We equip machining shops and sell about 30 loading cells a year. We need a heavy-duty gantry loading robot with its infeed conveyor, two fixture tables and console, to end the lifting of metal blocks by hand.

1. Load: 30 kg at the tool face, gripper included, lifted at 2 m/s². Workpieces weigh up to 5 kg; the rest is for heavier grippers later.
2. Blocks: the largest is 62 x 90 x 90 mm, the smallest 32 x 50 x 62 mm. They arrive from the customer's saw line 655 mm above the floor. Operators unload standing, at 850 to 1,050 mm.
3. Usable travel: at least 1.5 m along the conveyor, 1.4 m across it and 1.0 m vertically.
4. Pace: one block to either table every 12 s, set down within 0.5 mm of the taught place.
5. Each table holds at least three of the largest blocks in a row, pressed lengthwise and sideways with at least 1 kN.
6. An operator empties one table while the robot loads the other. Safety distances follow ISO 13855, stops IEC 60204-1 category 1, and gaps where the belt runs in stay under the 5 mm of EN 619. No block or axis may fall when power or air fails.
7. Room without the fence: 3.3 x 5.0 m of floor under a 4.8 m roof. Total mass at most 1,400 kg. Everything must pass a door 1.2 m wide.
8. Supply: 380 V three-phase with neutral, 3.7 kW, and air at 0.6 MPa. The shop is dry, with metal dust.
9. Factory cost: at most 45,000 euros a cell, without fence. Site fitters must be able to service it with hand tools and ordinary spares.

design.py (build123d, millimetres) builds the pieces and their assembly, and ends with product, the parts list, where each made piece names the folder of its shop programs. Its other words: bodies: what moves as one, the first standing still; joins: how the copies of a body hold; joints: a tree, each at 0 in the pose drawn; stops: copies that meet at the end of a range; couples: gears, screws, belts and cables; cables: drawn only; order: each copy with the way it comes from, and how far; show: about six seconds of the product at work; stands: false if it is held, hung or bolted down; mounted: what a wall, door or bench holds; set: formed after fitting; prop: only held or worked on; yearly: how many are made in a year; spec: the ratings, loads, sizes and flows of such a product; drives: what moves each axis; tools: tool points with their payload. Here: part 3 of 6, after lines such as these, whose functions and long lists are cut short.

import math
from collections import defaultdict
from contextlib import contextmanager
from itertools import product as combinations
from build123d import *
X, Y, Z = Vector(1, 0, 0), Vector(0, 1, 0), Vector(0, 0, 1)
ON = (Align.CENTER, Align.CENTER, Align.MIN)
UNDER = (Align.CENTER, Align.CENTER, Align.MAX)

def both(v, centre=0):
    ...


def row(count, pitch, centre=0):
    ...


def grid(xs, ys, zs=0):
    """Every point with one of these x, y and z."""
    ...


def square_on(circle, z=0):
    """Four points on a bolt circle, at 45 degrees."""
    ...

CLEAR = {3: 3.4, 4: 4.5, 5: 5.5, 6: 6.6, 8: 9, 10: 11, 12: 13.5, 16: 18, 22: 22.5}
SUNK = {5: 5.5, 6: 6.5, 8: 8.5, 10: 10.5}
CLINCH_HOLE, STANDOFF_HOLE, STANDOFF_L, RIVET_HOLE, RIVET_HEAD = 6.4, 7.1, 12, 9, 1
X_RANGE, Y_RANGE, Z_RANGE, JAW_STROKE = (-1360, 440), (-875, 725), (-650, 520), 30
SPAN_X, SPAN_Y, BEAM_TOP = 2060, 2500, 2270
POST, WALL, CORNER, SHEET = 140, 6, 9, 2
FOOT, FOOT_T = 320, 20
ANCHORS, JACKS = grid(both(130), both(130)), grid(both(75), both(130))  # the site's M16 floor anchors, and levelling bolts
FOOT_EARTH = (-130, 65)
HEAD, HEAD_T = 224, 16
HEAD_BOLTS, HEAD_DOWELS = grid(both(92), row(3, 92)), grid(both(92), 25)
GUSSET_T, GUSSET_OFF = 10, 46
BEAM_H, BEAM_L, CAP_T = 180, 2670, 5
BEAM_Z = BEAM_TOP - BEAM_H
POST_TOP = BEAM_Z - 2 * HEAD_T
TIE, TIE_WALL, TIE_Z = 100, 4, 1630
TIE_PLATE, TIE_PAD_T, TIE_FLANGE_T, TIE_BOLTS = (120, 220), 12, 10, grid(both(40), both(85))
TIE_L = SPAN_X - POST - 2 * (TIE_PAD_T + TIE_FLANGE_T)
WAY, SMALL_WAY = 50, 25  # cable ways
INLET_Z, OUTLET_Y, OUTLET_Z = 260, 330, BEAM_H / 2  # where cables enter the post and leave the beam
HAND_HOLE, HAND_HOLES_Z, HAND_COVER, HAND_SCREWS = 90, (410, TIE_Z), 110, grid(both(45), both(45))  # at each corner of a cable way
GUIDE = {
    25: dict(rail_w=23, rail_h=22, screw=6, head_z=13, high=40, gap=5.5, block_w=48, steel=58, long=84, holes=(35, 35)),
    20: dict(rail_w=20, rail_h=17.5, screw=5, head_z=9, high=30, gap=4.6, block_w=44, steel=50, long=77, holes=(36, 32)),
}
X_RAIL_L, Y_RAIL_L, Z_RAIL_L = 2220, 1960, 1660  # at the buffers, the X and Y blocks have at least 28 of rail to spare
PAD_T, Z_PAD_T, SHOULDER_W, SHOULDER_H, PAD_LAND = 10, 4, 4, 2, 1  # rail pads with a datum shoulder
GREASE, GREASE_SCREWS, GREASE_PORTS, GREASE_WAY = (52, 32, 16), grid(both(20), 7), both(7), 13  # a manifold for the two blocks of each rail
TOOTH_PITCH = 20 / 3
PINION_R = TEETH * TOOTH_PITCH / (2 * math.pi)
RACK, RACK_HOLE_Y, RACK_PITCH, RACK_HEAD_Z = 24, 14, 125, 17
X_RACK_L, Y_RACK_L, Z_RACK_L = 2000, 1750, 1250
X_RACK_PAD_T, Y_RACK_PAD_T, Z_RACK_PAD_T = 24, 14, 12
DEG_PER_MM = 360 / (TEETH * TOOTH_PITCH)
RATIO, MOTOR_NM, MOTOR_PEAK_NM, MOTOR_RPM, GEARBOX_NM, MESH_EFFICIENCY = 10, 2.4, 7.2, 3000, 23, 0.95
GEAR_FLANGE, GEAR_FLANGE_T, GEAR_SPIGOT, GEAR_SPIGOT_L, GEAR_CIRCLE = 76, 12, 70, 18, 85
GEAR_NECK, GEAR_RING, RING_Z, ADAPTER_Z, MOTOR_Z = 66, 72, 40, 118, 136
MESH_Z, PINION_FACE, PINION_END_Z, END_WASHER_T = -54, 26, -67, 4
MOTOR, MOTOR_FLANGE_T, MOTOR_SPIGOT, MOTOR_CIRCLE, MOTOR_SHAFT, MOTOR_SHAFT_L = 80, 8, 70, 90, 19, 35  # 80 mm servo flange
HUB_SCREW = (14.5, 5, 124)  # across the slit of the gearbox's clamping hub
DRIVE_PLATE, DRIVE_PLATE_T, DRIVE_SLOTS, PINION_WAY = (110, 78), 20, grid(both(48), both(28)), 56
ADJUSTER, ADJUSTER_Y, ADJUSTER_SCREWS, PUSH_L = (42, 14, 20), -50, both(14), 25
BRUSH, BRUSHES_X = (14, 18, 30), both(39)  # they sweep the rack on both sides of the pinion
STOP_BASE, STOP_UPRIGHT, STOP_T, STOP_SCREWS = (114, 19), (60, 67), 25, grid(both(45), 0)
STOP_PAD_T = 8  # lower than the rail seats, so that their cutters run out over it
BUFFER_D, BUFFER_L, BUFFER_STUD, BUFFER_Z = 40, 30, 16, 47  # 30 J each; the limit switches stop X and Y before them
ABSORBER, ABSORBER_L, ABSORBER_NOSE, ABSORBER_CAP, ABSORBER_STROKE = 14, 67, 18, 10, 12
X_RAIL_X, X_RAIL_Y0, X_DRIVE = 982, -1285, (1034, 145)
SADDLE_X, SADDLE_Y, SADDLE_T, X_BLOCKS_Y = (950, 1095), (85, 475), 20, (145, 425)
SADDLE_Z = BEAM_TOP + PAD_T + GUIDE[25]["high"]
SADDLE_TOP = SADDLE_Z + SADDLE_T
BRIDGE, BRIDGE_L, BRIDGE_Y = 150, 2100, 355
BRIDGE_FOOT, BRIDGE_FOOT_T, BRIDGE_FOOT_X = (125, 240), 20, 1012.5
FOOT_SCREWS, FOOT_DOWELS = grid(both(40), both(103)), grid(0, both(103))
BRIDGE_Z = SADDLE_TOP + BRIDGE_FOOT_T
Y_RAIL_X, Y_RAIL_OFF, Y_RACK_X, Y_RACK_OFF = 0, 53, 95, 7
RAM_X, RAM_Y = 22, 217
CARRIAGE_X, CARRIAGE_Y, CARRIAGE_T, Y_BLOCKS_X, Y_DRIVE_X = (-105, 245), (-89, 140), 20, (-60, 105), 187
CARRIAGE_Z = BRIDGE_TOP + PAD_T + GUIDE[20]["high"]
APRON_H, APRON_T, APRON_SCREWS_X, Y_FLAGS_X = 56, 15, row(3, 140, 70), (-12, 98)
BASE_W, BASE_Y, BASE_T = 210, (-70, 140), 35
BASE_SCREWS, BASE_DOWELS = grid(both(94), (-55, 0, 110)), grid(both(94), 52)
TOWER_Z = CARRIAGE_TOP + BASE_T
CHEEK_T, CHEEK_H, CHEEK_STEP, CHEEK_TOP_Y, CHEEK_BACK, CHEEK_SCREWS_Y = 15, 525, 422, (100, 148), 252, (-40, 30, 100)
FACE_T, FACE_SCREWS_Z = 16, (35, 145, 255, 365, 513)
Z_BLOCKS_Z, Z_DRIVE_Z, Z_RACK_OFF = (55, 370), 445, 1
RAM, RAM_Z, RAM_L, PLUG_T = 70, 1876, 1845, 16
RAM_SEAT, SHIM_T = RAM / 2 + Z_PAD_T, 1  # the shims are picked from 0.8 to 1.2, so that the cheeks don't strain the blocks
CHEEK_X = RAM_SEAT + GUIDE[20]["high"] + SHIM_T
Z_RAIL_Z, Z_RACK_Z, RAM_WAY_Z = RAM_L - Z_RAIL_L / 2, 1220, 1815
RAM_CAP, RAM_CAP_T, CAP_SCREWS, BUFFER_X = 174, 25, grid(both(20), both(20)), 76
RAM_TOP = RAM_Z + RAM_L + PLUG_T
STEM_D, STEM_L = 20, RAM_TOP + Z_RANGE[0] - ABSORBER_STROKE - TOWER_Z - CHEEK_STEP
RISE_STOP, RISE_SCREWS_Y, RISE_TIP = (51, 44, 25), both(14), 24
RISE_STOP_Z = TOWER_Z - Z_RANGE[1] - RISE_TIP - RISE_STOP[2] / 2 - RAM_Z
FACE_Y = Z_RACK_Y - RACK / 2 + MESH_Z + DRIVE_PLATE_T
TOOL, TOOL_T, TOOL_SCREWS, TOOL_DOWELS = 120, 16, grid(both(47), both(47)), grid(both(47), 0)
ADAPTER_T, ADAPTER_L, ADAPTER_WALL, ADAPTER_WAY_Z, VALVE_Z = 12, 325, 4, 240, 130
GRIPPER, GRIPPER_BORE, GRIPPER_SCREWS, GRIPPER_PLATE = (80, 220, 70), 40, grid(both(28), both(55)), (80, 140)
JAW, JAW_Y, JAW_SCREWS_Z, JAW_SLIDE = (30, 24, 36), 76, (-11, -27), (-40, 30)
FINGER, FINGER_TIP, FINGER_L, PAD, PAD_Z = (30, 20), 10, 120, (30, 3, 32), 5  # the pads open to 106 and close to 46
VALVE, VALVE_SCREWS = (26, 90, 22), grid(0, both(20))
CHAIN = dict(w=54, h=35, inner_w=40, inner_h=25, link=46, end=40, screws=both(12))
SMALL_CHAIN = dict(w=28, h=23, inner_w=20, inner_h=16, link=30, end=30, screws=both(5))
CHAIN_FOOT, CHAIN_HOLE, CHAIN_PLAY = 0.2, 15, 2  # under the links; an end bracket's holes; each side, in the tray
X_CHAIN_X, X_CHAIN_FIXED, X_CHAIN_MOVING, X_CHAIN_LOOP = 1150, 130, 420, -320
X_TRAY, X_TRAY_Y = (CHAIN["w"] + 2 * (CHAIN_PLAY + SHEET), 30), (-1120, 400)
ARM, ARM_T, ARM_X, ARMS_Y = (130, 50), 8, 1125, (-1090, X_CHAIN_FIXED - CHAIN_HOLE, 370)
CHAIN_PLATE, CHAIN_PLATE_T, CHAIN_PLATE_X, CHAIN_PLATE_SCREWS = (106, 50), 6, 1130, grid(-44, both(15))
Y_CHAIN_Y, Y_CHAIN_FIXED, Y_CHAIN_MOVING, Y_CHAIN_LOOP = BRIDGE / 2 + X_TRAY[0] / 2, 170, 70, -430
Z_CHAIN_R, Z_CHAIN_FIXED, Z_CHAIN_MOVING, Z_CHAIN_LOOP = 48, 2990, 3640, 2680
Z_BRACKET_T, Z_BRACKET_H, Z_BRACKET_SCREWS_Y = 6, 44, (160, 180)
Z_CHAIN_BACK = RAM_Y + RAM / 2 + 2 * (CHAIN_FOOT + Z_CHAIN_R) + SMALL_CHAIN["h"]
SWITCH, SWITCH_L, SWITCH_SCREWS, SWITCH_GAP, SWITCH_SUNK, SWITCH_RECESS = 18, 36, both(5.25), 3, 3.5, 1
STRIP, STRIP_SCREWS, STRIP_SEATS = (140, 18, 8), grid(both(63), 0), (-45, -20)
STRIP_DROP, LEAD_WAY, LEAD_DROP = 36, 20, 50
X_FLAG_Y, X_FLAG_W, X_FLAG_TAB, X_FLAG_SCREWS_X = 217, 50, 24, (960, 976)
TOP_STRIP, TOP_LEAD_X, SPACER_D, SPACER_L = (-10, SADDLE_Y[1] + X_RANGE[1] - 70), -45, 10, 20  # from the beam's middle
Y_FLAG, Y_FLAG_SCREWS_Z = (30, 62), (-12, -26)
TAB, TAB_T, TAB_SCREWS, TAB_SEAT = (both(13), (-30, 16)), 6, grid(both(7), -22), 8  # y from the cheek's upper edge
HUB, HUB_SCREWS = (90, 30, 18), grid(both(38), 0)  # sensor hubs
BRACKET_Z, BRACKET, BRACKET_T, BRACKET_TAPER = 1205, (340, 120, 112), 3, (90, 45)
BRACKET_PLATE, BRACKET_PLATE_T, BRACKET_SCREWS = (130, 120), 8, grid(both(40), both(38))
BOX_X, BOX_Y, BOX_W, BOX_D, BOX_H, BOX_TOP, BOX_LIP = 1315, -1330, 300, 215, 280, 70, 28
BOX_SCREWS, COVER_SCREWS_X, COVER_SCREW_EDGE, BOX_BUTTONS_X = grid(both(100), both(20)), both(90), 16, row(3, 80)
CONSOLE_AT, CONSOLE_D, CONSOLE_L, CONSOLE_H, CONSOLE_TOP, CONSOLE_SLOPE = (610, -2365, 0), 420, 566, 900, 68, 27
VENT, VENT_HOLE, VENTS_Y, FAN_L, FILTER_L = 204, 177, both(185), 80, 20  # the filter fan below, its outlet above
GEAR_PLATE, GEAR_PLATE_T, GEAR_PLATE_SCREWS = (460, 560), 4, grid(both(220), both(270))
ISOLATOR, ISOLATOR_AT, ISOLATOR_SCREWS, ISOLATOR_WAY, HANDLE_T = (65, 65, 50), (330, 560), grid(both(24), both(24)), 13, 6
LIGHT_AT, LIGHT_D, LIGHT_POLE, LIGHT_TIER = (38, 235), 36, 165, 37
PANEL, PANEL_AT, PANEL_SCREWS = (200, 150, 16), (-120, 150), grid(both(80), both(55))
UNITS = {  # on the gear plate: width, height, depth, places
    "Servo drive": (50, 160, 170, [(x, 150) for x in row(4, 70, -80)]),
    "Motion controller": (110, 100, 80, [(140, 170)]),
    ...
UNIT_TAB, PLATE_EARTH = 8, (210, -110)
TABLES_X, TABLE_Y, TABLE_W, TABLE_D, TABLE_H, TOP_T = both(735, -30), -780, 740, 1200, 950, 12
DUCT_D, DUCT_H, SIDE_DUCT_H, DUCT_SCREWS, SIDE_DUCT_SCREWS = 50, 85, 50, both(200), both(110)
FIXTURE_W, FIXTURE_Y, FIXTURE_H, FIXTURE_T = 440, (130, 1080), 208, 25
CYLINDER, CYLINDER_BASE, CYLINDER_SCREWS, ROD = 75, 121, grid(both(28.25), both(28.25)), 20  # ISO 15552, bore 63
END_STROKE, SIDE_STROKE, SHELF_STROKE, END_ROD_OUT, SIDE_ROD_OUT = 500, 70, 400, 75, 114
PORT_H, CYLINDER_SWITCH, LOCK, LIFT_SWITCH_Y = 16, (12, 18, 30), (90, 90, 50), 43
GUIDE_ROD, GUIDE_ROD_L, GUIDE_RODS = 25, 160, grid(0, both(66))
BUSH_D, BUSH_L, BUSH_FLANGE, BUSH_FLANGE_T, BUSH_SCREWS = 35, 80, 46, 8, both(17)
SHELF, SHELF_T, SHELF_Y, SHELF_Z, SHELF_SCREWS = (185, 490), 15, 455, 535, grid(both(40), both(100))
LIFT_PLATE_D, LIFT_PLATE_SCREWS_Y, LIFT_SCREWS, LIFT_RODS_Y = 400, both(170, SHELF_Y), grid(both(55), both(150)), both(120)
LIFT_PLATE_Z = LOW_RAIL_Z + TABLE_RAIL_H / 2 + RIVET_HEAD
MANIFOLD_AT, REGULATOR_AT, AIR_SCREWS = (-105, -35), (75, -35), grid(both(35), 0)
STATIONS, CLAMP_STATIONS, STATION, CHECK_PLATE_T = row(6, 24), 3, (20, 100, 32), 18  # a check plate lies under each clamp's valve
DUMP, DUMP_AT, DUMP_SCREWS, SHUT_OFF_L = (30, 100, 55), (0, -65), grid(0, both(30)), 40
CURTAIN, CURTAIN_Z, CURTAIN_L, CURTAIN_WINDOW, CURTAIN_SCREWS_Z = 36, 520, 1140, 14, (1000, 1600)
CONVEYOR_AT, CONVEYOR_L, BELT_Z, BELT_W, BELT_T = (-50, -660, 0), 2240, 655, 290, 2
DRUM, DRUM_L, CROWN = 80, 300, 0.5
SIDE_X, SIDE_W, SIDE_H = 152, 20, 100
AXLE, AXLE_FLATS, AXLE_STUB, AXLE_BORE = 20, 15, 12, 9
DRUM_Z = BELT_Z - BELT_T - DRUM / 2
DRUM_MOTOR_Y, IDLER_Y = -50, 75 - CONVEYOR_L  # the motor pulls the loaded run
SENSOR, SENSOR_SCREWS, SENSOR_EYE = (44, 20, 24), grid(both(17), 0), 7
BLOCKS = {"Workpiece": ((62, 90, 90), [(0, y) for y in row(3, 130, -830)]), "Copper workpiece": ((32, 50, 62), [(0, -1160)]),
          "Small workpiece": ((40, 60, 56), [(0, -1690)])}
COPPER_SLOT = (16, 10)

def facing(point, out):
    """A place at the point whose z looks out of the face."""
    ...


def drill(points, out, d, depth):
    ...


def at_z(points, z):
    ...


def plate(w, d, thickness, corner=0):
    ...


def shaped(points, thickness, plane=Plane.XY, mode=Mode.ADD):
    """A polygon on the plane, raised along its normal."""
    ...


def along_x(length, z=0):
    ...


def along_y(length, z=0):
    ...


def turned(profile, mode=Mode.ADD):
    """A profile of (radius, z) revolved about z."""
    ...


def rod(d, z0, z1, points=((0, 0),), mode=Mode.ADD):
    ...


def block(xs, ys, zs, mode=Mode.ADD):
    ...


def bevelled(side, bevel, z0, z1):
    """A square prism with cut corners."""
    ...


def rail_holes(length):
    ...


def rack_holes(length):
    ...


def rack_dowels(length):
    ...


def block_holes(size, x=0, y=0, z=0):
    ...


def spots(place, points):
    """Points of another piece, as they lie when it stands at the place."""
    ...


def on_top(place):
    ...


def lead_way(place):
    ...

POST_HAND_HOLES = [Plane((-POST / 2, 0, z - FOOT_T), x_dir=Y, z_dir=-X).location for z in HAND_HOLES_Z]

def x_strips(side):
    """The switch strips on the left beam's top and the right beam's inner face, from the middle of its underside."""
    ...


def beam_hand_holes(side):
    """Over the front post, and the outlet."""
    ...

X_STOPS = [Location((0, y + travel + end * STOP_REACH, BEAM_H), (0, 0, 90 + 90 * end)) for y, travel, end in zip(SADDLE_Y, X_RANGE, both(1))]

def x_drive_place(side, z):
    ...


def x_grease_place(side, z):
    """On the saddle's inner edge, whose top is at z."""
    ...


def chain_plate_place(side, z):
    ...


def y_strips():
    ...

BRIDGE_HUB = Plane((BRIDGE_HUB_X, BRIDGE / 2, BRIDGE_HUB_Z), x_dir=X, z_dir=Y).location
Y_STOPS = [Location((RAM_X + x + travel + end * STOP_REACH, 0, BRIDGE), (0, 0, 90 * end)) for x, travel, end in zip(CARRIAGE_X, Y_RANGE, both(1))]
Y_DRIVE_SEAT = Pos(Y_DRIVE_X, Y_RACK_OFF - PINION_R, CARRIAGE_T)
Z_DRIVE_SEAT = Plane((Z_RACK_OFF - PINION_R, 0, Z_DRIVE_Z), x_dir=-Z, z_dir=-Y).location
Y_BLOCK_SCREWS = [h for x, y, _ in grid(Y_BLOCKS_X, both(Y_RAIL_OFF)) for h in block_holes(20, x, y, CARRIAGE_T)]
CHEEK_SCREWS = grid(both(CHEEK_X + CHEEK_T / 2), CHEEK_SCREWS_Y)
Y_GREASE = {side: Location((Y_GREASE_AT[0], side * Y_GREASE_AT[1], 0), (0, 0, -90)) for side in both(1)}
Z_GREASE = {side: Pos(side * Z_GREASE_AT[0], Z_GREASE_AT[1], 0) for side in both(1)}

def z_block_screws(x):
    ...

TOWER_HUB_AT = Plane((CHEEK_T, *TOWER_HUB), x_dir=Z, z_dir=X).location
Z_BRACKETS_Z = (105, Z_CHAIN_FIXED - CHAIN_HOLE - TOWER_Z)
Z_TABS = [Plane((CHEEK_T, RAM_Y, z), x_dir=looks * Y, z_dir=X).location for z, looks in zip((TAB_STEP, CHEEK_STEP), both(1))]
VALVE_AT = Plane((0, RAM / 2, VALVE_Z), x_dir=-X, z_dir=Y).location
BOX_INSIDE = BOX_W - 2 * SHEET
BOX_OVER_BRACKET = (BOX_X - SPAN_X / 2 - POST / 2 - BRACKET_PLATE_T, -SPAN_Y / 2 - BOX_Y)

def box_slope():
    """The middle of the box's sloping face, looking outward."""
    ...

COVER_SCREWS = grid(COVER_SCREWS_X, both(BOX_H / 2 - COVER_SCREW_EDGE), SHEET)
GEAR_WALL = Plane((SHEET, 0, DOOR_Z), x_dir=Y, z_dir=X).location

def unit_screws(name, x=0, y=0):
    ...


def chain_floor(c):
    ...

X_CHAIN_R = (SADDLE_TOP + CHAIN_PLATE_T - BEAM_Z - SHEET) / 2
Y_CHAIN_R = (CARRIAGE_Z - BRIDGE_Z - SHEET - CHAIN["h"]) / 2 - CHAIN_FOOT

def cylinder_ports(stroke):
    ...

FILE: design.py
def make_cylinder(stroke):
    """z = 0 is the front face; the barrel lies along +z, and the ports look toward +y."""
    length = CYLINDER_BASE + stroke
    with BuildPart() as p:
        for z in (0, length - 34):
            bevelled(CYLINDER, 4, z, z + 34)
        rod(69, 34, length - 34)
        rod(12, 34, length - 34, CYLINDER_SCREWS)
        rod(45, -20, 0)
        rod(63, 40, length - 40, mode=Mode.SUBTRACT)
        rod(ROD + 0.1, -20, 40, mode=Mode.SUBTRACT)
        rod(45, length, length + 4)  # the rear cap's spigot
        drill([(0, 0, length + 4)], Z, 37, 8)
        drill(at_z(CYLINDER_SCREWS, length), Z, 12, 6)  # the tie rods' sleeve nuts
        with Locations(*[facing((0, CYLINDER / 2, z), Y) for z in cylinder_ports(stroke)]):
            Cylinder(7, PORT_H, align=ON)  # throttle fittings
        drill(CYLINDER_SCREWS, -Z, 8, 18)
    return p.part


def make_piston(stroke, out):
    top = CYLINDER_BASE + stroke - 40
    with BuildPart() as p:
        turned([(0, -out), (ROD / 2, -out), (ROD / 2, top - 41), (31.45, top - 41), (31.45, top), (0, top)])
        drill([(0, 0, -out)], -Z, 10, 18)
    return p.part


def make_cylinder_switch():
    """It clamps on a tie rod that lies on the z axis; its lead leaves toward +x."""
    out, width, length = CYLINDER_SWITCH
    with BuildPart() as p:
        block((-3, out), both(width / 2), both(length / 2))
        rod(12, -length / 2, length / 2, mode=Mode.SUBTRACT)
        block((-3, 0), both(6), both(length / 2), Mode.SUBTRACT)
    return p.part


def make_guide_rod():
    with BuildPart() as p:
        rod(GUIDE_ROD, 0, GUIDE_ROD_L)
        chamfer(p.edges().filter_by(GeomType.CIRCLE), 1)
        drill([(0, 0, 0)], -Z, 10, 20)
    return p.part


def make_guide_bush():
    """Its flange lies on z = 0."""
    with BuildPart() as p:
        plate(BUSH_FLANGE, BUSH_FLANGE, BUSH_FLANGE_T, 4)
        rod(BUSH_D, -FIXTURE_T, BUSH_L - FIXTURE_T)
        rod(GUIDE_ROD + 0.06, -FIXTURE_T, BUSH_L, mode=Mode.SUBTRACT)
        drill(grid(BUSH_SCREWS, BUSH_SCREWS, BUSH_FLANGE_T), Z, CLEAR[5], BUSH_FLANGE_T)
    return p.part


LIFT_Z = LIFT_PLATE_Z + TOP_T
LIFT_BODY = (10 - LIFT_Z, SHELF_Z - 30 - LIFT_Z)
LIFT_PISTON = (LIFT_BODY[0] + 15, LIFT_BODY[0] + 45)
LIFT_SWITCHES_Z = [sum(LIFT_PISTON) / 2 + travel for travel in (SHELF_STROKE, 0)]  # at the piston's magnet, shelf up and down


def make_lift_cylinder():
    low, high = LIFT_BODY
    with BuildPart() as p:
        plate(130, 330, 15, 6)
        bevelled(CYLINDER, 8, low, high)
        with Locations((0, 0, high)):
            Box(*LOCK, align=UNDER)  # the rod lock
        rod(12, low, high, grid(0, LIFT_SWITCH_Y))  # for its switches
        rod(44, -40, high, grid(0, LIFT_RODS_Y))
        rod(25.1, low, high, grid(0, LIFT_RODS_Y), Mode.SUBTRACT)
        rod(50, LIFT_PISTON[0], LIFT_PISTON[1] + SHELF_STROKE, mode=Mode.SUBTRACT)
        rod(ROD + 0.1, LIFT_PISTON[0], high, mode=Mode.SUBTRACT)
        drill(at_z(LIFT_SCREWS, 15), Z, CLEAR[8], 15)
    return p.part


def make_lift_head():
    low, top = LIFT_BODY[0], SHELF_Z - LIFT_Z
    with BuildPart() as p:
        block(both(60), both(160), (top - 25, top))
        rod(25, low, top - 25, grid(0, LIFT_RODS_Y))
        rod(ROD, LIFT_PISTON[1], top - 25)
        rod(49.9, *LIFT_PISTON)
        drill(at_z(SHELF_SCREWS, top), Z, 6, 15)
    return p.part


def make_duct(length, high, screws):
    """Slotted wiring duct along x, open toward +z."""
    with BuildPart() as p:
        plate(length, DUCT_D, high - 2)
        block(both(length / 2), both(DUCT_D / 2 - 2), (2, high), Mode.SUBTRACT)
        with Locations(*grid(row(int(length / 12) - 1, 12), 0, 10)):
            Box(4, DUCT_D, high - 20, align=ON, mode=Mode.SUBTRACT)
        drill(grid(screws, 0, 2), Z, CLEAR[4], 2)
    return p.part


def make_duct_lid(length):
    with BuildPart() as p:
        plate(length, DUCT_D, 2)
        block(both(length / 2), both(DUCT_D / 2 - 2), (-4, 0))
        block(both(length / 2), both(DUCT_D / 2 - 3.5), (-4, 0), Mode.SUBTRACT)
    return p.part


def make_manifold():
    with BuildPart() as p:
        plate(160, 110, 25, 3)
        with Locations(*grid(STATIONS, 0, 25)):
            Box(*STATION, align=ON)
        with Locations(*grid(STATIONS[:CLAMP_STATIONS], 0, 25 + CHECK_PLATE_T)):
            Box(*STATION, align=ON)
        drill(AIR_SCREWS, -Z, 5, 12)
    return p.part


def make_regulator():
    with BuildPart() as p:
        plate(100, 44, 50, 4)
        with Locations(*[facing((x, -80, 27), Y) for x in both(25)]):
            Cylinder(19, 60, align=ON)  # bowls
        with Locations(facing((25, 20, 27), Y)):
            Cylinder(15, 40, align=ON)  # knob
        rod(40, 50, 68, [(25, 0)])  # gauge
        drill(AIR_SCREWS, -Z, 5, 12)
    return p.part


def make_shut_off_valve():
    """Flanged to the regulator's inlet, in the regulator's frame."""
    middle = 50 + SHUT_OFF_L / 2
    with BuildPart() as p:
        block((50, 50 + SHUT_OFF_L), both(16), (11, 43))
        rod(12, 43, 48, [(middle, 0)])
        block(both(18, middle), both(6), (48, 60))  # its handle takes a padlock
        drill([(middle + 10, 6, 54)], Y, 7, 12)
    return p.part


def make_dump_valve():
    with BuildPart() as p:
        plate(*DUMP, 3)
        rod(22, DUMP[2], DUMP[2] + 25, grid(0, both(20)))  # a coil for each channel
        drill(DUMP_SCREWS, -Z, 5, 12)
    return p.part


def make_unit(name):
    """A unit of the control gear, with a lug at each end."""
    w, h, d, _ = UNITS[name]
    with BuildPart() as p:
        plate(w, h, d, 2)
        plate(min(w, 30), h + 4 * UNIT_TAB, 2)
        drill(at_z(unit_screws(name), 2), Z, CLEAR[4], 2)
    return p.part


def make_isolator():
    """z = 0 lies against the inside of the wall."""
    with BuildPart() as p:
        plate(*ISOLATOR, 4)
        drill(ISOLATOR_SCREWS, -Z, 4, 11)
        drill([(0, 0, 0)], -Z, 8.1, 12)
    return p.part


def make_isolator_handle():
    with BuildPart() as p:
        plate(*ISOLATOR[:2], HANDLE_T, 4)
        rod(52, HANDLE_T, 16)
        block(both(7), both(25), (16, 36))
        rod(8, -12, 0)
        drill(at_z(ISOLATOR_SCREWS, HANDLE_T), Z, CLEAR[4], HANDLE_T)
    return p.part


def make_vent(depth):
    """A grille over its filter mat; it lies on z = 0, and its body passes through the door, behind which its hooks catch."""
    lip, behind = VENT_HOLE / 2 + 0.5, -SHEET - 0.1
    with BuildPart() as p:
        plate(VENT, VENT, 14, 4)
        with Locations(*grid(0, row(9, 19), 14)):
            Box(VENT - 40, 8, 4, align=UNDER, mode=Mode.SUBTRACT)
        with Locations((0, 0, 0)):
            Box(VENT_HOLE - 1, VENT_HOLE - 1, depth, align=UNDER)
        shaped([(-lip, behind), (1.5 - lip, behind - 4), (lip - 1.5, behind - 4), (lip, behind)], 60, along_y(60))
    return p.part


def make_panel():
    with BuildPart() as p:
        plate(*PANEL, 6)
        block(both(78), both(48), both(1, PANEL[2]), Mode.SUBTRACT)
        drill(PANEL_SCREWS, -Z, 4, 8)
    return p.part


BARREL = [(0, -40), (10, -40), (10, -16), (11, -16), (11, 0)]  # 22 mm panel fitting, IEC 60947-5-1


def make_button():
    with BuildPart() as p:
        turned(BARREL + [(14.5, 0), (14.5, 9), (11, 11), (0, 11)])
    return p.part


def make_stop_collar():
    with BuildPart() as p:
        turned(BARREL + [(30, 0), (30, 30), (27, 30), (25, 6), (9, 6), (9, 16), (0, 16)])
    return p.part


def make_stop_head():
    with BuildPart() as p:
        turned([(0, 16), (9, 16), (20, 24), (20, 30), (12, 35), (0, 36)])
    return p.part


def make_light_base():
    with BuildPart() as p:
        turned(BARREL + [(22, 0), (22, 22), (10, 34), (10, LIGHT_POLE - 48), (LIGHT_D / 2, LIGHT_POLE - 40), (LIGHT_D / 2, LIGHT_POLE), (0, LIGHT_POLE)])
    return p.part


def make_light_tier(high=LIGHT_TIER):
    with BuildPart() as p:
        rod(LIGHT_D, 0, high)
        chamfer(p.edges().filter_by(GeomType.CIRCLE).sort_by(Axis.Z)[-1], 2)
    return p.part


def make_light_curtain():
    """It looks toward +y."""
    with BuildPart() as p:
        plate(CURTAIN, CURTAIN, CURTAIN_L, 3)
        block(both(CURTAIN_WINDOW / 2), (CURTAIN / 2 - 2, CURTAIN / 2), (0, CURTAIN_L), Mode.SUBTRACT)
        drill(grid(CURTAIN / 2, 0, [z - CURTAIN_Z for z in CURTAIN_SCREWS_Z]), X, CLEAR[5], CURTAIN)
    return p.part


def make_curtain_window():
    with BuildPart() as p:
        block(both(CURTAIN_WINDOW / 2), (CURTAIN / 2 - 2, CURTAIN / 2), (0, CURTAIN_L))
    return p.part


def make_drum_axle(driven):
    """With the stator or the bearings' inner rings at its middle. The motor's has flats at both ends, and its lead leaves through one."""
    outside = SIDE_X + SIDE_W
    with BuildPart() as p:
        rod(60, -120, 120)
        if driven:
            rod(AXLE, -outside - AXLE_STUB, outside + AXLE_STUB)
            for end, side, _ in grid(both(1), both(1)):
                block(both(AXLE), (side * AXLE_FLATS / 2, side * AXLE), (end * outside, end * (outside + AXLE_STUB)), Mode.SUBTRACT)
            drill([(0, 0, -outside - AXLE_STUB)], -Z, AXLE_BORE, 1)
        else:
            rod(AXLE, -SIDE_X, SIDE_X)
            for end in both(1):
                drill([(0, 0, end * SIDE_X)], end * Z, 10, 20)
    return p.part


def make_drum_shell():
    """Crowned, so that the belt tracks."""
    half = [(36, 120.1), (AXLE / 2 + 0.05, 120.1), (AXLE / 2 + 0.05, DRUM_L / 2), (DRUM / 2 - CROWN, DRUM_L / 2), (DRUM / 2, DRUM_L / 4)]
    with BuildPart() as p:
        turned(half + [(r, -z) for r, z in reversed(half)])
    return p.part


def make_belt():
    span = DRUM_MOTOR_Y - IDLER_Y
    with BuildPart() as p:
        with BuildSketch(along_x(BELT_W)):
            SlotCenterToCenter(span, DRUM + 2 * BELT_T)
            SlotCenterToCenter(span, DRUM, mode=Mode.SUBTRACT)
        extrude(amount=BELT_W)
    return p.part


def make_workpiece(name):
    width, length, high = BLOCKS[name][0]
    with BuildPart() as p:
        plate(width, length, high, 2)
        if name == "Copper workpiece":
            block(both(COPPER_SLOT[0] / 2), both(length / 2), (high - COPPER_SLOT[1], high), Mode.SUBTRACT)
    return p.part


# ======== Where each copy stands, in the order of assembly ========

at, bodies, joins, joints, couples, drives = defaultdict(list), defaultdict(list, frame=[]), [], [], [], []
order, mounted, stops, chains = [], [], [], {}
steps = [order]


def listed(v):
    return [round(c, 4) + 0.0 for c in v]

class Site:
    """A place on one body, from which copies are set out."""

    def __init__(self, place=Location(), body="frame"):
        self.place, self.body = place, body

    def moved(self, place=Location(), body=None):
        return Site(self.place * place, body or self.body)

    def point(self, *p):
        return (self.place * Pos(*p)).position

    def way(self, v):
        return self.point(*v) - self.place.position

    def copy(self, piece, place=Location()):
        at[piece].append(self.place * place)
        bodies[self.body].append(name := f"{piece}-{len(at[piece])}")
        return name

    def step(self, names, way=Z, travel=150):
        """way is where the copies come from, or a list of straight moves from their place outward."""
        moves = {"path": [listed(self.way(move)) for move in way]} if isinstance(way, list) else {"from": listed(self.way(way)), "travel": travel}
        steps[-1].append({"put": names} | moves)

    def put(self, piece, place=Location(), way=Z, travel=150, weld=()):
        self.step([name := self.copy(piece, place)], way, travel)
        joins.extend([name, other, "weld"] for other in weld)
        return name

    def fit(self, piece, points, out=Z, travel=40, way=None, press=None):
        """Screws, nuts and pins, with their axes looking out of the face."""
        self.step(names := [self.copy(piece, facing(p, out)) for p in points], way or out, travel)
        joins.extend([name, press, "press"] for name in names if press)
        return names

    def screw(self, size, points, out=Z, sunk=0, room=5):
        return self.fit(size, [Vector(p) - out * sunk for p in points], out, int(size.rpartition("x")[2]) + sunk + room)

    @contextmanager
    def group(self, name, way=Z, travel=200):
        """What is built aside and then brought in as one."""
        steps[-1].append({"group": name, "steps": (inner := [])})
        steps.append(inner)
        yield
        steps.pop()
        self.step(["@" + name], way, travel)

    def joint(self, name, kind, moves, axis, span=None, point=(0, 0, 0), **words):
        joints.append({"name": name, "type": kind, "on": self.body, "moves": moves, "at": listed(self.point(*point)), "axis": listed(self.way(axis))}
                      | ({"range": list(span)} if span else {}) | words)


def standing(point, x_dir=X, z_dir=Z):
    return Plane(point, x_dir=x_dir, z_dir=z_dir).location


def turn(x, y, z, angle):
    return Location((x, y, z), (0, 0, angle))


SIDES = {"left": -1, "right": 1}
FLOOR = Site()
ON_BRIDGE = Site(Pos(0, BRIDGE_Y, BRIDGE_Z), "bridge")
ON_CARRIAGE = Site(Pos(RAM_X, BRIDGE_Y, CARRIAGE_Z), "carriage")
ON_TOWER = ON_CARRIAGE.moved(Pos(0, 0, TOWER_Z - CARRIAGE_Z))
ON_RAM = Site(Pos(RAM_X, BRIDGE_Y + RAM_Y, RAM_Z), "ram")
ON_ADAPTER = ON_RAM.moved(Pos(0, 0, -TOOL_T - ADAPTER_T - ADAPTER_L))
ON_GRIPPER = ON_ADAPTER.moved(Pos(0, 0, -ADAPTER_T - GRIPPER[2]))
ON_CONSOLE = Site(Pos(*CONSOLE_AT))
ON_CONVEYOR = Site(Pos(*CONVEYOR_AT) * Pos(0, 0, DRUM_Z))
ON_GEAR_PLATE = ON_CONSOLE.moved(GEAR_WALL * Pos(0, 0, STANDOFF_L - SHEET + GEAR_PLATE_T))
posts, racks, motors, tables, earths, switches, buffers = {}, {}, {}, {}, {}, defaultdict(list), defaultdict(list)

FLOOR.joint("X travel", "slide", "bridge", Y, X_RANGE, (0, BRIDGE_Y, SADDLE_Z))
ON_BRIDGE.joint("Y cross", "slide", "carriage", X, Y_RANGE, (RAM_X, 0, CARRIAGE_Z - BRIDGE_Z))
ON_TOWER.joint("Z lift", "slide", "ram", Z, Z_RANGE, (0, RAM_Y, CHEEK_STEP / 2))


def fit_guide(site, rail, size, length, blocks, body, end=None):
    """A rail with its blocks, given as (x, the way the nipple looks); site is the middle of its seat."""
    names = [site.copy(rail)] + [site.moved(body=body).copy(f"Block {size}", turn(x, 0, 0, 90 - 90 * looks)) for x, looks in blocks]
    site.step(names[:1], Z, 60)
    site.screw({25: "Screw M6x20", 20: "Screw M5x16"}[size], grid(rail_holes(length), 0, GUIDE[size]["rail_h"]), Z, GUIDE[size]["rail_h"] - GUIDE[size]["head_z"])
    end = end or (1 if blocks[0][0] + blocks[1][0] > 0 else -1)
    for name, (x, _) in sorted(zip(names[1:], blocks), key=lambda b: end * b[1][0]):
        site.step([name], end * X, round(length / 2 - end * x + GUIDE[size]["long"]))


def fit_rack(site, key, rack, length, pad):
    racks[key] = (site.put(rack, travel=60), site)
    site.screw("Screw M6x25", grid(rack_holes(length), RACK_HOLE_Y, RACK), Z, RACK - RACK_HEAD_Z)
    site.fit("Dowel 6x32", grid(rack_dowels(length), RACK_HOLE_Y, RACK - 32), press=pad)  # drilled and reamed through rack and pad once the rack is aligned


def fit_grommet(site, hole, point, out, behind, wall=WALL):
    joins.append([*site.fit(f"Grommet {hole}x{wall}", [point], out, wall + 8), behind, "snap"])


def fit_earth(site, key, length, sheet=0, way=Z):
    """On a bared spot; through a sheet it has a nut."""
    site.put("Earth lug", way=way, travel=20)
    site.put("Toothed washer", Pos(0, 0, 1.2), way, 20)
    site.screw(f"Screw M6x{length}", [(0, 0, 1.9)])
    if sheet:
        site.fit("Nut M6", [(0, 0, -sheet)], -Z, 15)
    earths[key] = site


def fit_stop(site, joint):
    """site is the middle of its pad's top."""
    site.put("End stop", standing((0, -STOP_T / 2, 0), -X, Y), travel=80)
    site.screw("Screw M10x35", at_z(STOP_SCREWS, STOP_BASE[1]))
    buffers[joint] += site.fit("Buffer", [(0, STOP_T / 2, BUFFER_Z)], Y, BUFFER_STUD + 5)


def fit_switch(site, key):
    site.put("Switch", travel=30)
    site.screw("Screw M3x20", grid(SWITCH_SCREWS, 0, SWITCH), Z, SWITCH_SUNK)
    switches[key].append(site)


def fit_sensor(site, key):
    site.put("Part sensor", travel=40)
    site.screw("Screw M3x30", at_z(SENSOR_SCREWS, SENSOR[2]))
    switches[key].append(site)


def fit_cover(site, piece="Hand cover"):
    site.put(piece, travel=40)
    site.screw("Button screw M5x8", at_z(HAND_SCREWS, SHEET))


def fit_grease(site):
    site.put("Grease manifold", travel=30)
    site.screw("Screw M4x25", at_z(GREASE_SCREWS, GREASE[2]))


def fit_strip(site, key, count):
    raised = on_top(site.place)
    if raised:
        site.fit("Spacer", STRIP_SCREWS)
        site = site.moved(Pos(0, 0, SPACER_L))
    site.put("Switch strip", travel=30)
    site.screw("Screw M5x35" if raised else "Screw M5x16", at_z(STRIP_SCREWS, STRIP[2]))
    for x in STRIP_SEATS[:count]:
        fit_switch(site.moved(turn(x, 0, STRIP[2], 0 if raised or site.way(Y).Z > 0 else 180)), key)


def fit_chain_end(site, length, c=CHAIN):
    """Countersunk screws pass through its floor from inside."""
    piece, m = ("Chain end", 6) if c is CHAIN else ("Small chain end", 4)
    site.put(piece, travel=60)
    site.screw(f"Flat screw M{m}x{length}", grid(-CHAIN_HOLE, c["screws"], chain_floor(c)), room=c["h"])


def fit_brushes(seat, thickness, length):
    """Under the plate whose face is the drive's seat; the drive then covers their screws."""
    for x in BRUSHES_X:
        seat.put("Rack brush", Pos(x, 0, -thickness), -Z, 40)
    seat.screw(f"Screw M5x{length}", grid(BRUSHES_X, 0), Z, SUNK[5])


def fit_drive(seat, key, joint, plugs, ring="Gearbox ring", motor="Servo motor", adjuster=True):
    """Motor, gearbox and pinion on their plate; seat is the face under the plate."""
    site, (rack, along) = seat.moved(Pos(0, 0, DRIVE_PLATE_T)), racks[key]
    lag = (site.place.position - along.place.position).dot(site.way(X)) % TOOTH_PITCH
    shaft = site.moved(Rot(0, 0, math.degrees(lag / PINION_R)), f"{key} pinion")
    top = site.moved(turn(0, 0, MOTOR_Z, plugs))
    spinning = site.moved(body=f"{key} rotor")
    with site.group(f"{key} drive", [(0, -4.5, 0), (0, 0, 120)]):
        carrier, sun = shaft.copy("Gearbox carrier"), spinning.copy("Gearbox sun")
        site.step([site.copy("Gearbox flange"), site.copy(ring), site.copy("Gearbox adapter"), carrier, sun])
        spinning.screw("Screw M4x12", [HUB_SCREW], Y, room=40)
        seat.put("Drive plate", way=-Z, travel=80)
        seat.screw("Screw M6x25", square_on(GEAR_CIRCLE), -Z, SUNK[6])
        shaft.put("Key", way=Y, travel=20)
        pinion = shaft.put("Pinion", way=-Z, travel=50)
        shaft.put("End washer", Pos(0, 0, PINION_END_Z - END_WASHER_T), -Z, 20)
        shaft.screw("Button screw M8x20", [(0, 0, PINION_END_Z - END_WASHER_T)], -Z)
        case, rotor = top.copy(motor), spinning.copy("Rotor" if adjuster else "Braked rotor", Pos(0, 0, MOTOR_Z))
        if adjuster:
            site.step([case, rotor], Z, 50)
            top.screw("Screw M6x20", square_on(MOTOR_CIRCLE, MOTOR_FLANGE_T))
    site.fit("Washer M6", DRIVE_SLOTS, travel=20)
    site.screw("Screw M6x35", at_z(DRIVE_SLOTS, 1.6))
    if adjuster:
        seat.put("Adjuster", Pos(0, ADJUSTER_Y, 0), -Y, 30)
        seat.screw("Screw M6x35", grid(ADJUSTER_SCREWS, ADJUSTER_Y, ADJUSTER[2]))
        boss, bolt = ADJUSTER_Y - ADJUSTER[1] / 2, PUSH_L
    else:
        site.step([case, rotor], Z, 50)
        top.screw("Screw M6x20", square_on(MOTOR_CIRCLE, MOTOR_FLANGE_T))
        boss, bolt = -CHEEK_X - CHEEK_T - Z_RACK_OFF + PINION_R, PUSH_L + 10
    seat.fit("Nut M6", [(0, boss, DRIVE_PLATE_T / 2)], -Y, 15)
    seat.screw(f"Bolt M6x{bolt}", [(0, -DRIVE_PLATE[1] / 2 - bolt, DRIVE_PLATE_T / 2)], -Y)
    joins.append([rotor, sun, "clamp"])  # the gearbox's clamping hub
    site.joint(f"{key} pinion", "hinge", shaft.body, Z)
    site.joint(f"{key} rotor", "hinge", spinning.body, Z)
    axis = Vector(next(j["axis"] for j in joints if j["name"] == joint))
    rolls = DEG_PER_MM * site.way(X).dot(axis) * (-1 if along.body == "ram" else 1)
    couples.append({"follows": f"{key} pinion", "drive": joint, "ratio": round(rolls, 4), "between": [pinion, rack], "unit": True})
    couples.append({"follows": f"{key} rotor", "drive": f"{key} pinion", "ratio": RATIO, "between": [sun, carrier], "unit": True})
    motors[key] = (case, rotor, top)


def fit_post(name, piece, site):
    """site looks into the frame with its x."""
    with site.group(name):
        mounted.append(foot := site.put("Foot plate"))
        post = posts[name] = site.put(piece, Pos(0, 0, FOOT_T), weld=[foot])
        head = site.put("Head plate", Pos(0, 0, POST_TOP), weld=[post])
        for angle in range(0, 360, 90):
            face = site.moved(Rot(0, 0, angle))
            face.put("Foot gusset", standing((POST / 2, GUSSET_T / 2, FOOT_T), X, -Y), X, weld=[post, foot])
            for y in both(GUSSET_OFF):
                face.put("Head gusset", standing((POST / 2, y + GUSSET_T / 2, POST_TOP), X, -Y), X, weld=[post, head])
        site.put("Tie pad", standing((POST / 2, 0, TIE_Z), Y, X), X, weld=[post])
    site.fit("Nut M16", at_z(JACKS, FOOT_T))
    site.screw("Bolt M16x50", at_z(JACKS, 50))
    if piece == "Front post":
        fit_grommet(site, WAY, (-POST / 2, 0, INLET_Z), -X, post)
        fit_grommet(site, WAY, (POST / 2, 0, TIE_Z), X, post)
        for place in POST_HAND_HOLES:
            fit_cover(site.moved(Pos(0, 0, FOOT_T) * place))
    if name == "front right post":
        fit_earth(site.moved(turn(*FOOT_EARTH, FOOT_T, 180)), "frame", 12)
    return head


def fit_frame():
    heads = {}
    for end, y in (("front", -SPAN_Y / 2), ("rear", SPAN_Y / 2)):
        for name, side in SIDES.items():
            heads[side, y] = fit_post(f"{end} {name} post", f"{end.title()} post", FLOOR.moved(turn(side * SPAN_X / 2, y, 0, 90 + 90 * side)))
        site = FLOOR.moved(Pos(0, y, TIE_Z))
        flanges = [site.moved(standing((side * (TIE_L / 2 + TIE_FLANGE_T), 0, 0), Y, -side * X)) for side in both(1)]
        with site.group(f"{end} tie", Y if y > 0 else -Y):
            tie = site.put("Tie")
            for flange in flanges:
                flange.put("Tie flange", way=-Z, weld=[tie])
        for flange in flanges:
            flange.screw("Screw M10x20", at_z(TIE_BOLTS, TIE_FLANGE_T))
    for name, side in SIDES.items():
        site = FLOOR.moved(Pos(side * SPAN_X / 2, 0, BEAM_Z))
        rail = FLOOR.moved(standing((side * X_RAIL_X, X_RAIL_Y0 + X_RAIL_L / 2, BEAM_TOP), -side * Y))
        rack = FLOOR.moved(standing((side * (X_DRIVE[0] + PINION_R), X_RAIL_Y0 + X_RACK_L / 2, BEAM_TOP), -side * Y))
        ends = [site.moved(place) for place in X_STOPS]
        with site.group(f"{name} beam"):
            beam = site.put(f"{name.title()} beam")
            for end in both(1):
                site.put("Beam cap", standing((0, end * BEAM_L / 2, BEAM_H / 2), X, end * Y), end * Y, weld=[beam])
                site.put("Head plate", turn(0, end * SPAN_Y / 2, 0, 90 + 90 * side) * Rot(0, 180, 0), -Z, weld=[beam])
            for y in ARMS_Y:
                FLOOR.put("Tray arm", turn(side * ARM_X, y, BEAM_Z - ARM_T, 90 - 90 * side), -Z, weld=[beam])
            rail.put("X rail pad" if side > 0 else "Free rail pad", weld=[beam])
            pad = rack.put("X rack pad", weld=[beam])
            for end in ends:
                end.put("Stop pad", weld=[beam])
            fit_grommet(site, WAY, (0, -SPAN_Y / 2, 0), -Z, beam)
        for y in both(SPAN_Y / 2):
            head = site.moved(turn(0, y, 0, 90 + 90 * side))
            head.fit("Dowel 10x30", at_z(HEAD_DOWELS, -30), press=heads[side, y])  # reamed through both plates once the beams are parallel
            head.screw("Bolt M12x50", HEAD_BOLTS)
            head.fit("Washer M12", at_z(HEAD_BOLTS, -2 * HEAD_T), -Z, 300)
            head.fit("Nut M12", at_z(HEAD_BOLTS, -2 * HEAD_T - 2.5), -Z, 300)
        blocks = [(-side * (y - X_RAIL_Y0 - X_RAIL_L / 2), -side * looks) for y, looks in zip(X_BLOCKS_Y, (1, -1))]
        fit_guide(rail.moved(Pos(0, 0, PAD_T)), "X rail", 25, X_RAIL_L, blocks, "bridge")
        fit_rack(rack.moved(Pos(0, 0, X_RACK_PAD_T)), f"X {name}", "X rack", X_RACK_L, pad)
        for end in ends:
            fit_stop(end.moved(Pos(0, 0, STOP_PAD_T)), "X travel")
        for place in x_strips(side):
            fit_strip(site.moved(place), f"X {name}", 1 if place.position.Y < 0 else 2)
            fit_grommet(site, LEAD_WAY, lead_way(place)[0], Plane(place).z_dir, beam)
        tray = FLOOR.moved(Pos(side * X_CHAIN_X, 0, BEAM_Z))
        tray.put("X tray")
        tray.screw("Screw M6x10", grid(CHAIN["screws"], ARMS_Y[::2], SHEET), room=X_TRAY[1])
        fit_chain_end(tray.moved(standing((0, X_CHAIN_FIXED, SHEET), Y)), 16)
        for place, piece in zip(beam_hand_holes(side), ("Hand cover", "Plug box")):
            fit_cover(site.moved(place), piece)


def fit_bridge():
    top, saddles = Site(Pos(0, 0, SADDLE_TOP), "bridge"), {}
    feet = {side: top.moved(Pos(side * BRIDGE_FOOT_X, BRIDGE_Y, 0)) for side in both(1)}
    for name, side in SIDES.items():
        with feet[side].group(f"{name} saddle"):
            saddles[side] = feet[side].put(f"{name.title()} saddle", Pos(0, 0, -SADDLE_T))
            fit_brushes(top.moved(x_drive_place(side, 0)), SADDLE_T, 25)
        top.screw("Screw M6x20", [h for y in X_BLOCKS_Y for h in block_holes(25, side * X_RAIL_X, y)], Z, SUNK[6])
        fit_grease(top.moved(x_grease_place(side, 0)))
    rails = [ON_BRIDGE.moved(turn(Y_RAIL_X, side * Y_RAIL_OFF, BRIDGE, 90 + 90 * side)) for side in both(1)]
    rack = ON_BRIDGE.moved(Pos(Y_RACK_X, Y_RACK_OFF, BRIDGE))
    ends = [ON_BRIDGE.moved(place) for place in Y_STOPS]
    with ON_BRIDGE.group("bridge beam"):
        beam = ON_BRIDGE.put("Bridge beam")
        for side in both(1):
            ON_BRIDGE.put("Bridge cap", standing((side * BRIDGE_L / 2, 0, BRIDGE / 2), Y, side * X), side * X, weld=[beam])
            feet[side].put("Bridge foot" if side > 0 else "Floating foot", way=-Z, weld=[beam])
        ON_BRIDGE.put("Y tray", Pos(0, BRIDGE / 2, 0), Y, weld=[beam])  # stitch-welded
        rack_pad_copy = rack.put("Y rack pad", weld=[beam])
        for rail in rails:
            rail.put("Y rail pad", weld=[beam])
        for end in ends:
            end.put("Stop pad", weld=[beam])
    feet[1].fit("Dowel 8x36", at_z(FOOT_DOWELS, BRIDGE_FOOT_T - 36), press=saddles[1])
    for foot in feet.values():
        foot.fit("Washer M10", at_z(FOOT_SCREWS, BRIDGE_FOOT_T), travel=20)
        foot.screw("Screw M10x35", at_z(FOOT_SCREWS, BRIDGE_FOOT_T + 2))
    for rail, side in zip(rails, both(-1)):
        fit_guide(rail.moved(Pos(0, 0, PAD_T)), "Y rail", 20, Y_RAIL_L, [(side * (RAM_X + x - Y_RAIL_X), side * looks) for x, looks in zip(Y_BLOCKS_X, (1, -1))], "carriage")
    fit_rack(rack.moved(Pos(0, 0, Y_RACK_PAD_T)), "Y", "Y rack", Y_RACK_L, rack_pad_copy)
    for end in ends:
        fit_stop(end.moved(Pos(0, 0, STOP_PAD_T)), "Y cross")
    for place, count in zip(y_strips(), (2, 1)):
        fit_strip(ON_BRIDGE.moved(place), "Y", count)
        fit_grommet(ON_BRIDGE, LEAD_WAY, lead_way(place)[0], -Y, beam)
    fit_grommet(ON_BRIDGE.moved(BRIDGE_HUB), SMALL_WAY, (-HUB[0], 0, 0), Z, beam)
    fit_hub(ON_BRIDGE.moved(BRIDGE_HUB))
    for name, side in SIDES.items():
        fit_drive(top.moved(x_drive_place(side, 0)), f"X {name}", "X travel", 90 + 90 * side)
        if side > 0:
            top.put("X flag", Pos((SPAN_X - POST) / 2, X_FLAG_Y, 0))
            top.screw("Screw M4x10", grid(X_FLAG_SCREWS_X, X_FLAG_Y, SHEET))
        bracket = top.moved(chain_plate_place(side, 0))
        bracket.put("Chain plate")
        bracket.screw("Screw M6x20", at_z(CHAIN_PLATE_SCREWS, CHAIN_PLATE_T))
        fit_chain(FLOOR.moved(x_chain_place(side)), f"X {name}", "X travel", "bridge", CHAIN, X_CHAIN_R, X_CHAIN_FIXED - X_CHAIN_LOOP, X_CHAIN_MOVING - X_CHAIN_LOOP)
        fit_chain_end(top.moved(standing((side * X_CHAIN_X, X_CHAIN_MOVING, CHAIN_PLATE_T), Y)), 12)
    fit_chain(ON_BRIDGE.moved(Y_CHAIN_PLACE), "Y", "Y cross", "carriage", CHAIN, Y_CHAIN_R, Y_CHAIN_FIXED - Y_CHAIN_LOOP, RAM_X + Y_CHAIN_MOVING - Y_CHAIN_LOOP)
    fit_chain_end(ON_BRIDGE.moved(Pos(Y_CHAIN_FIXED, Y_CHAIN_Y, SHEET)), 16)
    ON_BRIDGE.fit("Nut M6", grid(Y_CHAIN_FIXED - CHAIN_HOLE, [Y_CHAIN_Y + v for v in CHAIN["screws"]]), -Z)
    stops.extend({"joint": "X travel", "at": X_RANGE[k], "between": [saddles[-1], buffers["X travel"][k]]} for k in (0, 1))


def x_chain_place(side):
    return standing((side * X_CHAIN_X, X_CHAIN_LOOP, BEAM_Z + SHEET + CHAIN_FOOT + CHAIN["h"] / 2 + X_CHAIN_R), Y)


Y_CHAIN_PLACE = Pos(Y_CHAIN_LOOP, Y_CHAIN_Y, SHEET + CHAIN_FOOT + CHAIN["h"] / 2 + Y_CHAIN_R)
Z_CHAIN_PLACE = standing((0, RAM_Y + RAM / 2 + CHAIN_FOOT + SMALL_CHAIN["h"] / 2 + Z_CHAIN_R, Z_CHAIN_LOOP - TOWER_Z), Z, -Y)


def fit_chain(site, key, joint, mover, c, radius, fixed, moving):
    """An energy chain's bend, which lies in its tray and is pulled along at half speed; site is its centre."""
    bend = site.moved(body=f"{key} chain")
    bend.put(f"{key[0]} chain bend", way=Y if key == "Z" else Z)
    span = next(j["range"] for j in joints if j["name"] == joint)
    site.joint(bend.body, "slide", bend.body, X, [end / 2 for end in span], (0, 0, -radius), **({} if key == "Z" else {"lifts_off": True}))
    couples.append({"follows": bend.body, "drive": joint, "ratio": 0.5, "cable": True})
    chains[key] = (site, bend, site.moved(body=mover), c, radius, fixed, moving)


def fit_hub(site):
    site.put("Sensor hub", travel=40)
    site.screw("Screw M4x25", at_z(HUB_SCREWS, HUB[2]))


def fit_carriage():
    site = ON_CARRIAGE
    with site.group("carriage plate"):
        deck = site.put("Carriage plate")
        fit_brushes(site.moved(Y_DRIVE_SEAT), CARRIAGE_T, 25)
        fit_chain_end(site.moved(standing((Y_CHAIN_MOVING, Y_CHAIN_Y, 0), X, -Z)), 16)
    site.screw("Screw M5x20", Y_BLOCK_SCREWS, Z, SUNK[5])
    apron = site.moved(standing((0, CARRIAGE_Y[0], CARRIAGE_T), X, -Y))
    apron.put("Apron", travel=40)
    apron.screw("Screw M5x20", grid(APRON_SCREWS_X, -CARRIAGE_T / 2, APRON_T), Z, SUNK[5])
    for x in Y_FLAGS_X:
        apron.put("Y flag", Pos(x, -CARRIAGE_T, APRON_T), travel=20)
        apron.screw("Screw M4x10", grid(x, [z - CARRIAGE_T for z in Y_FLAG_SCREWS_Z], APRON_T + SHEET))
    cheeks = {}
    with site.group("tower"):
        ON_TOWER.put("Tower base", Pos(0, 0, -BASE_T))
        ON_TOWER.put("Tower face", Pos(0, FACE_Y, 0))
        for name, side in SIDES.items():
            cheeks[side] = ON_TOWER.put(f"{name.title()} cheek", Pos(side * CHEEK_X, 0, 0), side * X)
            ON_TOWER.screw("Screw M6x20", grid(side * (CHEEK_X + CHEEK_T), FACE_Y + FACE_T / 2, FACE_SCREWS_Z), side * X, SUNK[6])
        ON_TOWER.screw("Screw M8x45", at_z(CHEEK_SCREWS, -BASE_T), -Z, SUNK[8])
        fit_brushes(ON_TOWER.moved(Pos(0, FACE_Y, 0) * Z_DRIVE_SEAT), FACE_T, 20)
        for place in (*Y_GREASE.values(), *Z_GREASE.values()):
            fit_grease(ON_TOWER.moved(place))
    ON_TOWER.fit("Dowel 8x50", at_z(BASE_DOWELS, -50), travel=60, press=deck)
    ON_TOWER.screw("Screw M8x45", BASE_SCREWS, Z, SUNK[8])
    fit_drive(site.moved(Y_DRIVE_SEAT), "Y", "Y cross", 90)
    stops.extend({"joint": "Y cross", "at": Y_RANGE[k], "between": [deck, buffers["Y cross"][k]]} for k in (0, 1))
    return cheeks


def fit_ram(cheeks):
    site = ON_RAM
    rack = site.moved(standing((Z_RACK_OFF, -RAM / 2, Z_RACK_Z), -Z, -Y))
    with site.group("ram with its rails", Y):
        ram = site.put("Ram")
        site.put("Ram plug", Pos(0, 0, RAM_L), weld=[ram])
        tool = site.put("Tool plate", Pos(0, 0, -TOOL_T), -Z, weld=[ram])
        pad = rack.put("Z rack pad", weld=[ram])
        rails = [site.moved(standing((side * RAM / 2, 0, Z_RAIL_Z), Z, side * X)) for side in both(1)]
        for rail in rails:
            rail.put("Z rail pad", weld=[ram])
        for rail in rails:
            blocks = [(TOWER_Z + z - RAM_Z - Z_RAIL_Z, looks) for z, looks in zip(Z_BLOCKS_Z, (1, -1))]
            fit_guide(rail.moved(Pos(0, 0, Z_PAD_T)), "Z rail", 20, Z_RAIL_L, blocks, "carriage", end=1)
        fit_rack(rack.moved(Pos(0, 0, Z_RACK_PAD_T)), "Z", "Z rack", Z_RACK_L, pad)
    cap = site.moved(Pos(0, 0, RAM_TOP - RAM_Z))
    cap.put("Ram cap")
    cap.screw("Screw M8x30", at_z(CAP_SCREWS, RAM_CAP_T), Z, SUNK[8])
    for side in both(1):
        for z in Z_BLOCKS_Z:
            ON_TOWER.put("Block shim", standing((side * (CHEEK_X - SHIM_T), RAM_Y, z), Z, side * X), Y, 70)
        ON_TOWER.screw("Screw M5x16", z_block_screws(side * (CHEEK_X + CHEEK_T)), side * X, SUNK[5])
        drop = cap.fit("Z buffer", [(side * BUFFER_X, 0, ABSORBER_NOSE - ABSORBER_STROKE - STEM_L)], -Z, 100, Z)
        cap.put("Drop stem", Pos(side * BUFFER_X, 0, -STEM_L), -Z, 70)
        stop = site.moved(turn(side * RAM / 2, 0, RISE_STOP_Z - RISE_STOP[2] / 2, 90 - 90 * side))
        stop.put("Rise stop", way=X)
        stop.screw("Screw M6x50", grid(RISE_STOP[0], RISE_SCREWS_Y, RISE_STOP[2] / 2), X, SUNK[6])
        rise = stop.fit("Z buffer", [(BUFFER_X - RAM / 2, 0, RISE_STOP[2] + RISE_TIP - ABSORBER_NOSE)], Z, 70, -Z)
        stop.fit("Thin nut M14", [(BUFFER_X - RAM / 2, 0, 0)], -Z, 50)
    stops.extend({"joint": "Z lift", "at": end, "between": [buffer[0], cheeks[1]]} for end, buffer in zip(Z_RANGE, (drop, rise)))
    fit_drive(ON_TOWER.moved(Pos(0, FACE_Y, 0) * Z_DRIVE_SEAT), "Z", "Z lift", 90, "Black gearbox ring", "Brake motor", adjuster=False)
    outside = CHEEK_X + CHEEK_T
    for place in Z_TABS:
        tab = ON_TOWER.moved(Pos(CHEEK_X, 0, 0) * place)
        tab.put("Switch tab", travel=30)
        tab.screw("Screw M4x16", at_z(TAB_SCREWS, TAB_T))
        switch = tab.moved(standing((0, TAB_SEAT, TAB_T + SWITCH), -X, -Z))
        switch.put("Switch", way=-Z, travel=30)
        switch.screw("Screw M3x20", grid(SWITCH_SCREWS, 0), -Z, SWITCH_RECESS)
        switches["Z"].append(switch)
    fit_hub(ON_TOWER.moved(Pos(CHEEK_X, 0, 0) * TOWER_HUB_AT))
    fit_grommet(site, SMALL_WAY, (0, RAM / 2, RAM_WAY_Z), Y, ram)
    fit_chain_end(site.moved(standing((0, RAM / 2, Z_CHAIN_MOVING - RAM_Z), Z, Y)), 10, SMALL_CHAIN)
    fit_chain(ON_TOWER.moved(Z_CHAIN_PLACE), "Z", "Z lift", "ram", SMALL_CHAIN, Z_CHAIN_R, Z_CHAIN_FIXED - Z_CHAIN_LOOP, Z_CHAIN_MOVING - Z_CHAIN_LOOP)
    with ON_TOWER.group("Z tray on its brackets", Y, 250):
        tray = ON_TOWER.put("Z tray", Pos(0, Z_CHAIN_BACK + SHEET, Z_BRACKETS_Z[1]))
        for z in Z_BRACKETS_Z:
            ON_TOWER.put("Z chain bracket", Pos(0, 0, z), Y, 250, weld=[tray])
        fit_chain_end(ON_TOWER.moved(standing((0, Z_CHAIN_BACK, Z_CHAIN_FIXED - TOWER_Z), Z, -Y)), 12, SMALL_CHAIN)
    ON_TOWER.screw("Screw M5x16", grid(outside + Z_BRACKET_T, Z_BRACKET_SCREWS_Y, Z_BRACKETS_Z), X)
    return tool


def fit_gripper(tool):
    site = ON_ADAPTER
    with site.group("gripper on its adapter", -Z, 60):
        stem = site.put("Adapter tube")
        site.put("Adapter flange", Pos(0, 0, ADAPTER_L), weld=[stem])
        site.put("Gripper plate", Pos(0, 0, -ADAPTER_T), -Z, weld=[stem])
        jaws = {name: ON_GRIPPER.moved(turn(0, side * JAW_Y, 0, 90 - 90 * side), name) for name, side in (("front jaw", -1), ("rear jaw", 1))}
        parts = [ON_GRIPPER.copy("Gripper")] + [jaw.copy("Jaw") for jaw in jaws.values()]
        site.step(parts, -Z, 60)
        site.screw("Screw M8x25", GRIPPER_SCREWS)
        for name, jaw in jaws.items():
            finger = jaw.put("Finger", way=-Y, travel=20)
            joins.append([jaw.put("Finger pad", Pos(0, -FINGER[1], PAD_Z - FINGER_L), -Y, 20), finger, "glue"])
            jaw.screw("Screw M8x40", grid(0, JAW[1], JAW_SCREWS_Z), Y)
            ON_GRIPPER.joint(name, "slide", name, -jaw.way(Y), (0, JAW_STROKE))
        fit_grommet(site, SMALL_WAY, (0, RAM / 2, ADAPTER_WAY_Z), Y, stem, ADAPTER_WALL)
        site.moved(VALVE_AT).put("Gripper valve", travel=30)
        site.moved(VALVE_AT).screw("Screw M4x30", at_z(VALVE_SCREWS, VALVE[2]))
    site.fit("Dowel 6x24", at_z(TOOL_DOWELS, ADAPTER_L + 24), -Z, press=tool)
    site.screw("Screw M8x25", at_z(TOOL_SCREWS, ADAPTER_L), -Z)
    couples.append({"follows": "rear jaw", "drive": "front jaw", "ratio": 1, "between": parts[:0:-1], "unit": True})
    # Each jaw has a piston of 679 N and a closing spring of 250 N. Less the friction of its slide, 115 above the pad, 700 N reach each pad.
    # At friction 0.5 they hold 700 N, nearly four times the 19 kg that the tool leaves of the payload; the springs alone hold those 19 kg at rest.
    drives.append({"joint": "front jaw", "by": parts[:2], "rated": 2 * cylinder_force(GRIPPER_BORE), "peak": 2 * cylinder_force(GRIPPER_BORE), "speed": 100})


def fit_button(site, stop=False, way=None):
    site.step([site.copy("Stop collar"), site.copy("Stop head")] if stop else [site.copy("Button")], Z, 60)
    site.fit("Ring nut", [(0, 0, -SHEET)], -Z, 42, way)
    switches["stop" if stop else "button"].append(site)


def fit_operator_box(name, side):
    site = FLOOR.moved(turn(side * (SPAN_X + POST) / 2, -SPAN_Y / 2, BRACKET_Z, 90 - 90 * side))
    flange = site.moved(standing((0, 0, -BRACKET[2] / 2), Y, X))
    with site.group(f"{name} bracket", X):
        base = flange.put("Bracket plate")
        bracket = site.put("Box bracket", Pos(BRACKET_PLATE_T, 0, 0), X, weld=[base])
    flange.screw("Screw M6x16", at_z(BRACKET_SCREWS, BRACKET_PLATE_T))
    fit_grommet(flange, SMALL_WAY, (0, 0, BRACKET_PLATE_T), Z, posts[f"front {name} post"], BRACKET_PLATE_T + WALL)
    box = FLOOR.moved(Pos(side * BOX_X, BOX_Y, BRACKET_Z))
    with box.group(f"{name} operator box"):
        floor = box.put("Box floor")
        walls = [box.put("Box side", standing((end * (BOX_INSIDE + SHEET) / 2 - SHEET / 2, 0, 0), Y, X), end * X, weld=[floor]) for end in both(1)]
        hood = box.put("Box hood", weld=walls)
        for sheet, z in ((floor, COVER_SCREW_EDGE), (hood, BOX_H - COVER_SCREW_EDGE)):
            box.fit("Clinch nut", grid(COVER_SCREWS_X, SHEET, z), Y, way=[(0, 10, 0), (0, 0, (BOX_H / 2 - z) / 2), (0, -60, 0)], press=sheet)
    box.screw("Screw M6x12", spots(Pos(0, BOX_OVER_BRACKET[1], -BRACKET_T), BOX_SCREWS), -Z)
    box.fit("Nut M6", spots(Pos(0, BOX_OVER_BRACKET[1], SHEET), BOX_SCREWS), way=[(0, 0, 60), (0, -200, 0)])
    fit_grommet(box, SMALL_WAY, (0, BOX_OVER_BRACKET[1], SHEET), Z, bracket, SHEET + BRACKET_T)
    for x in BOX_BUTTONS_X:
        fit_button(box.moved(box_slope() * Pos(x, 0)), stop=x == 0)
    cover = box.moved(standing((0, 0, BOX_H / 2), X, -Y))
    cover.put("Box cover")
    cover.screw("Button screw M5x8", COVER_SCREWS)


DESK_WAY_OUT = [(0, 0, -330), (0, 600 * math.cos(math.radians(CONSOLE_SLOPE)), 600 * math.sin(math.radians(CONSOLE_SLOPE)))]  # down, then out through the door
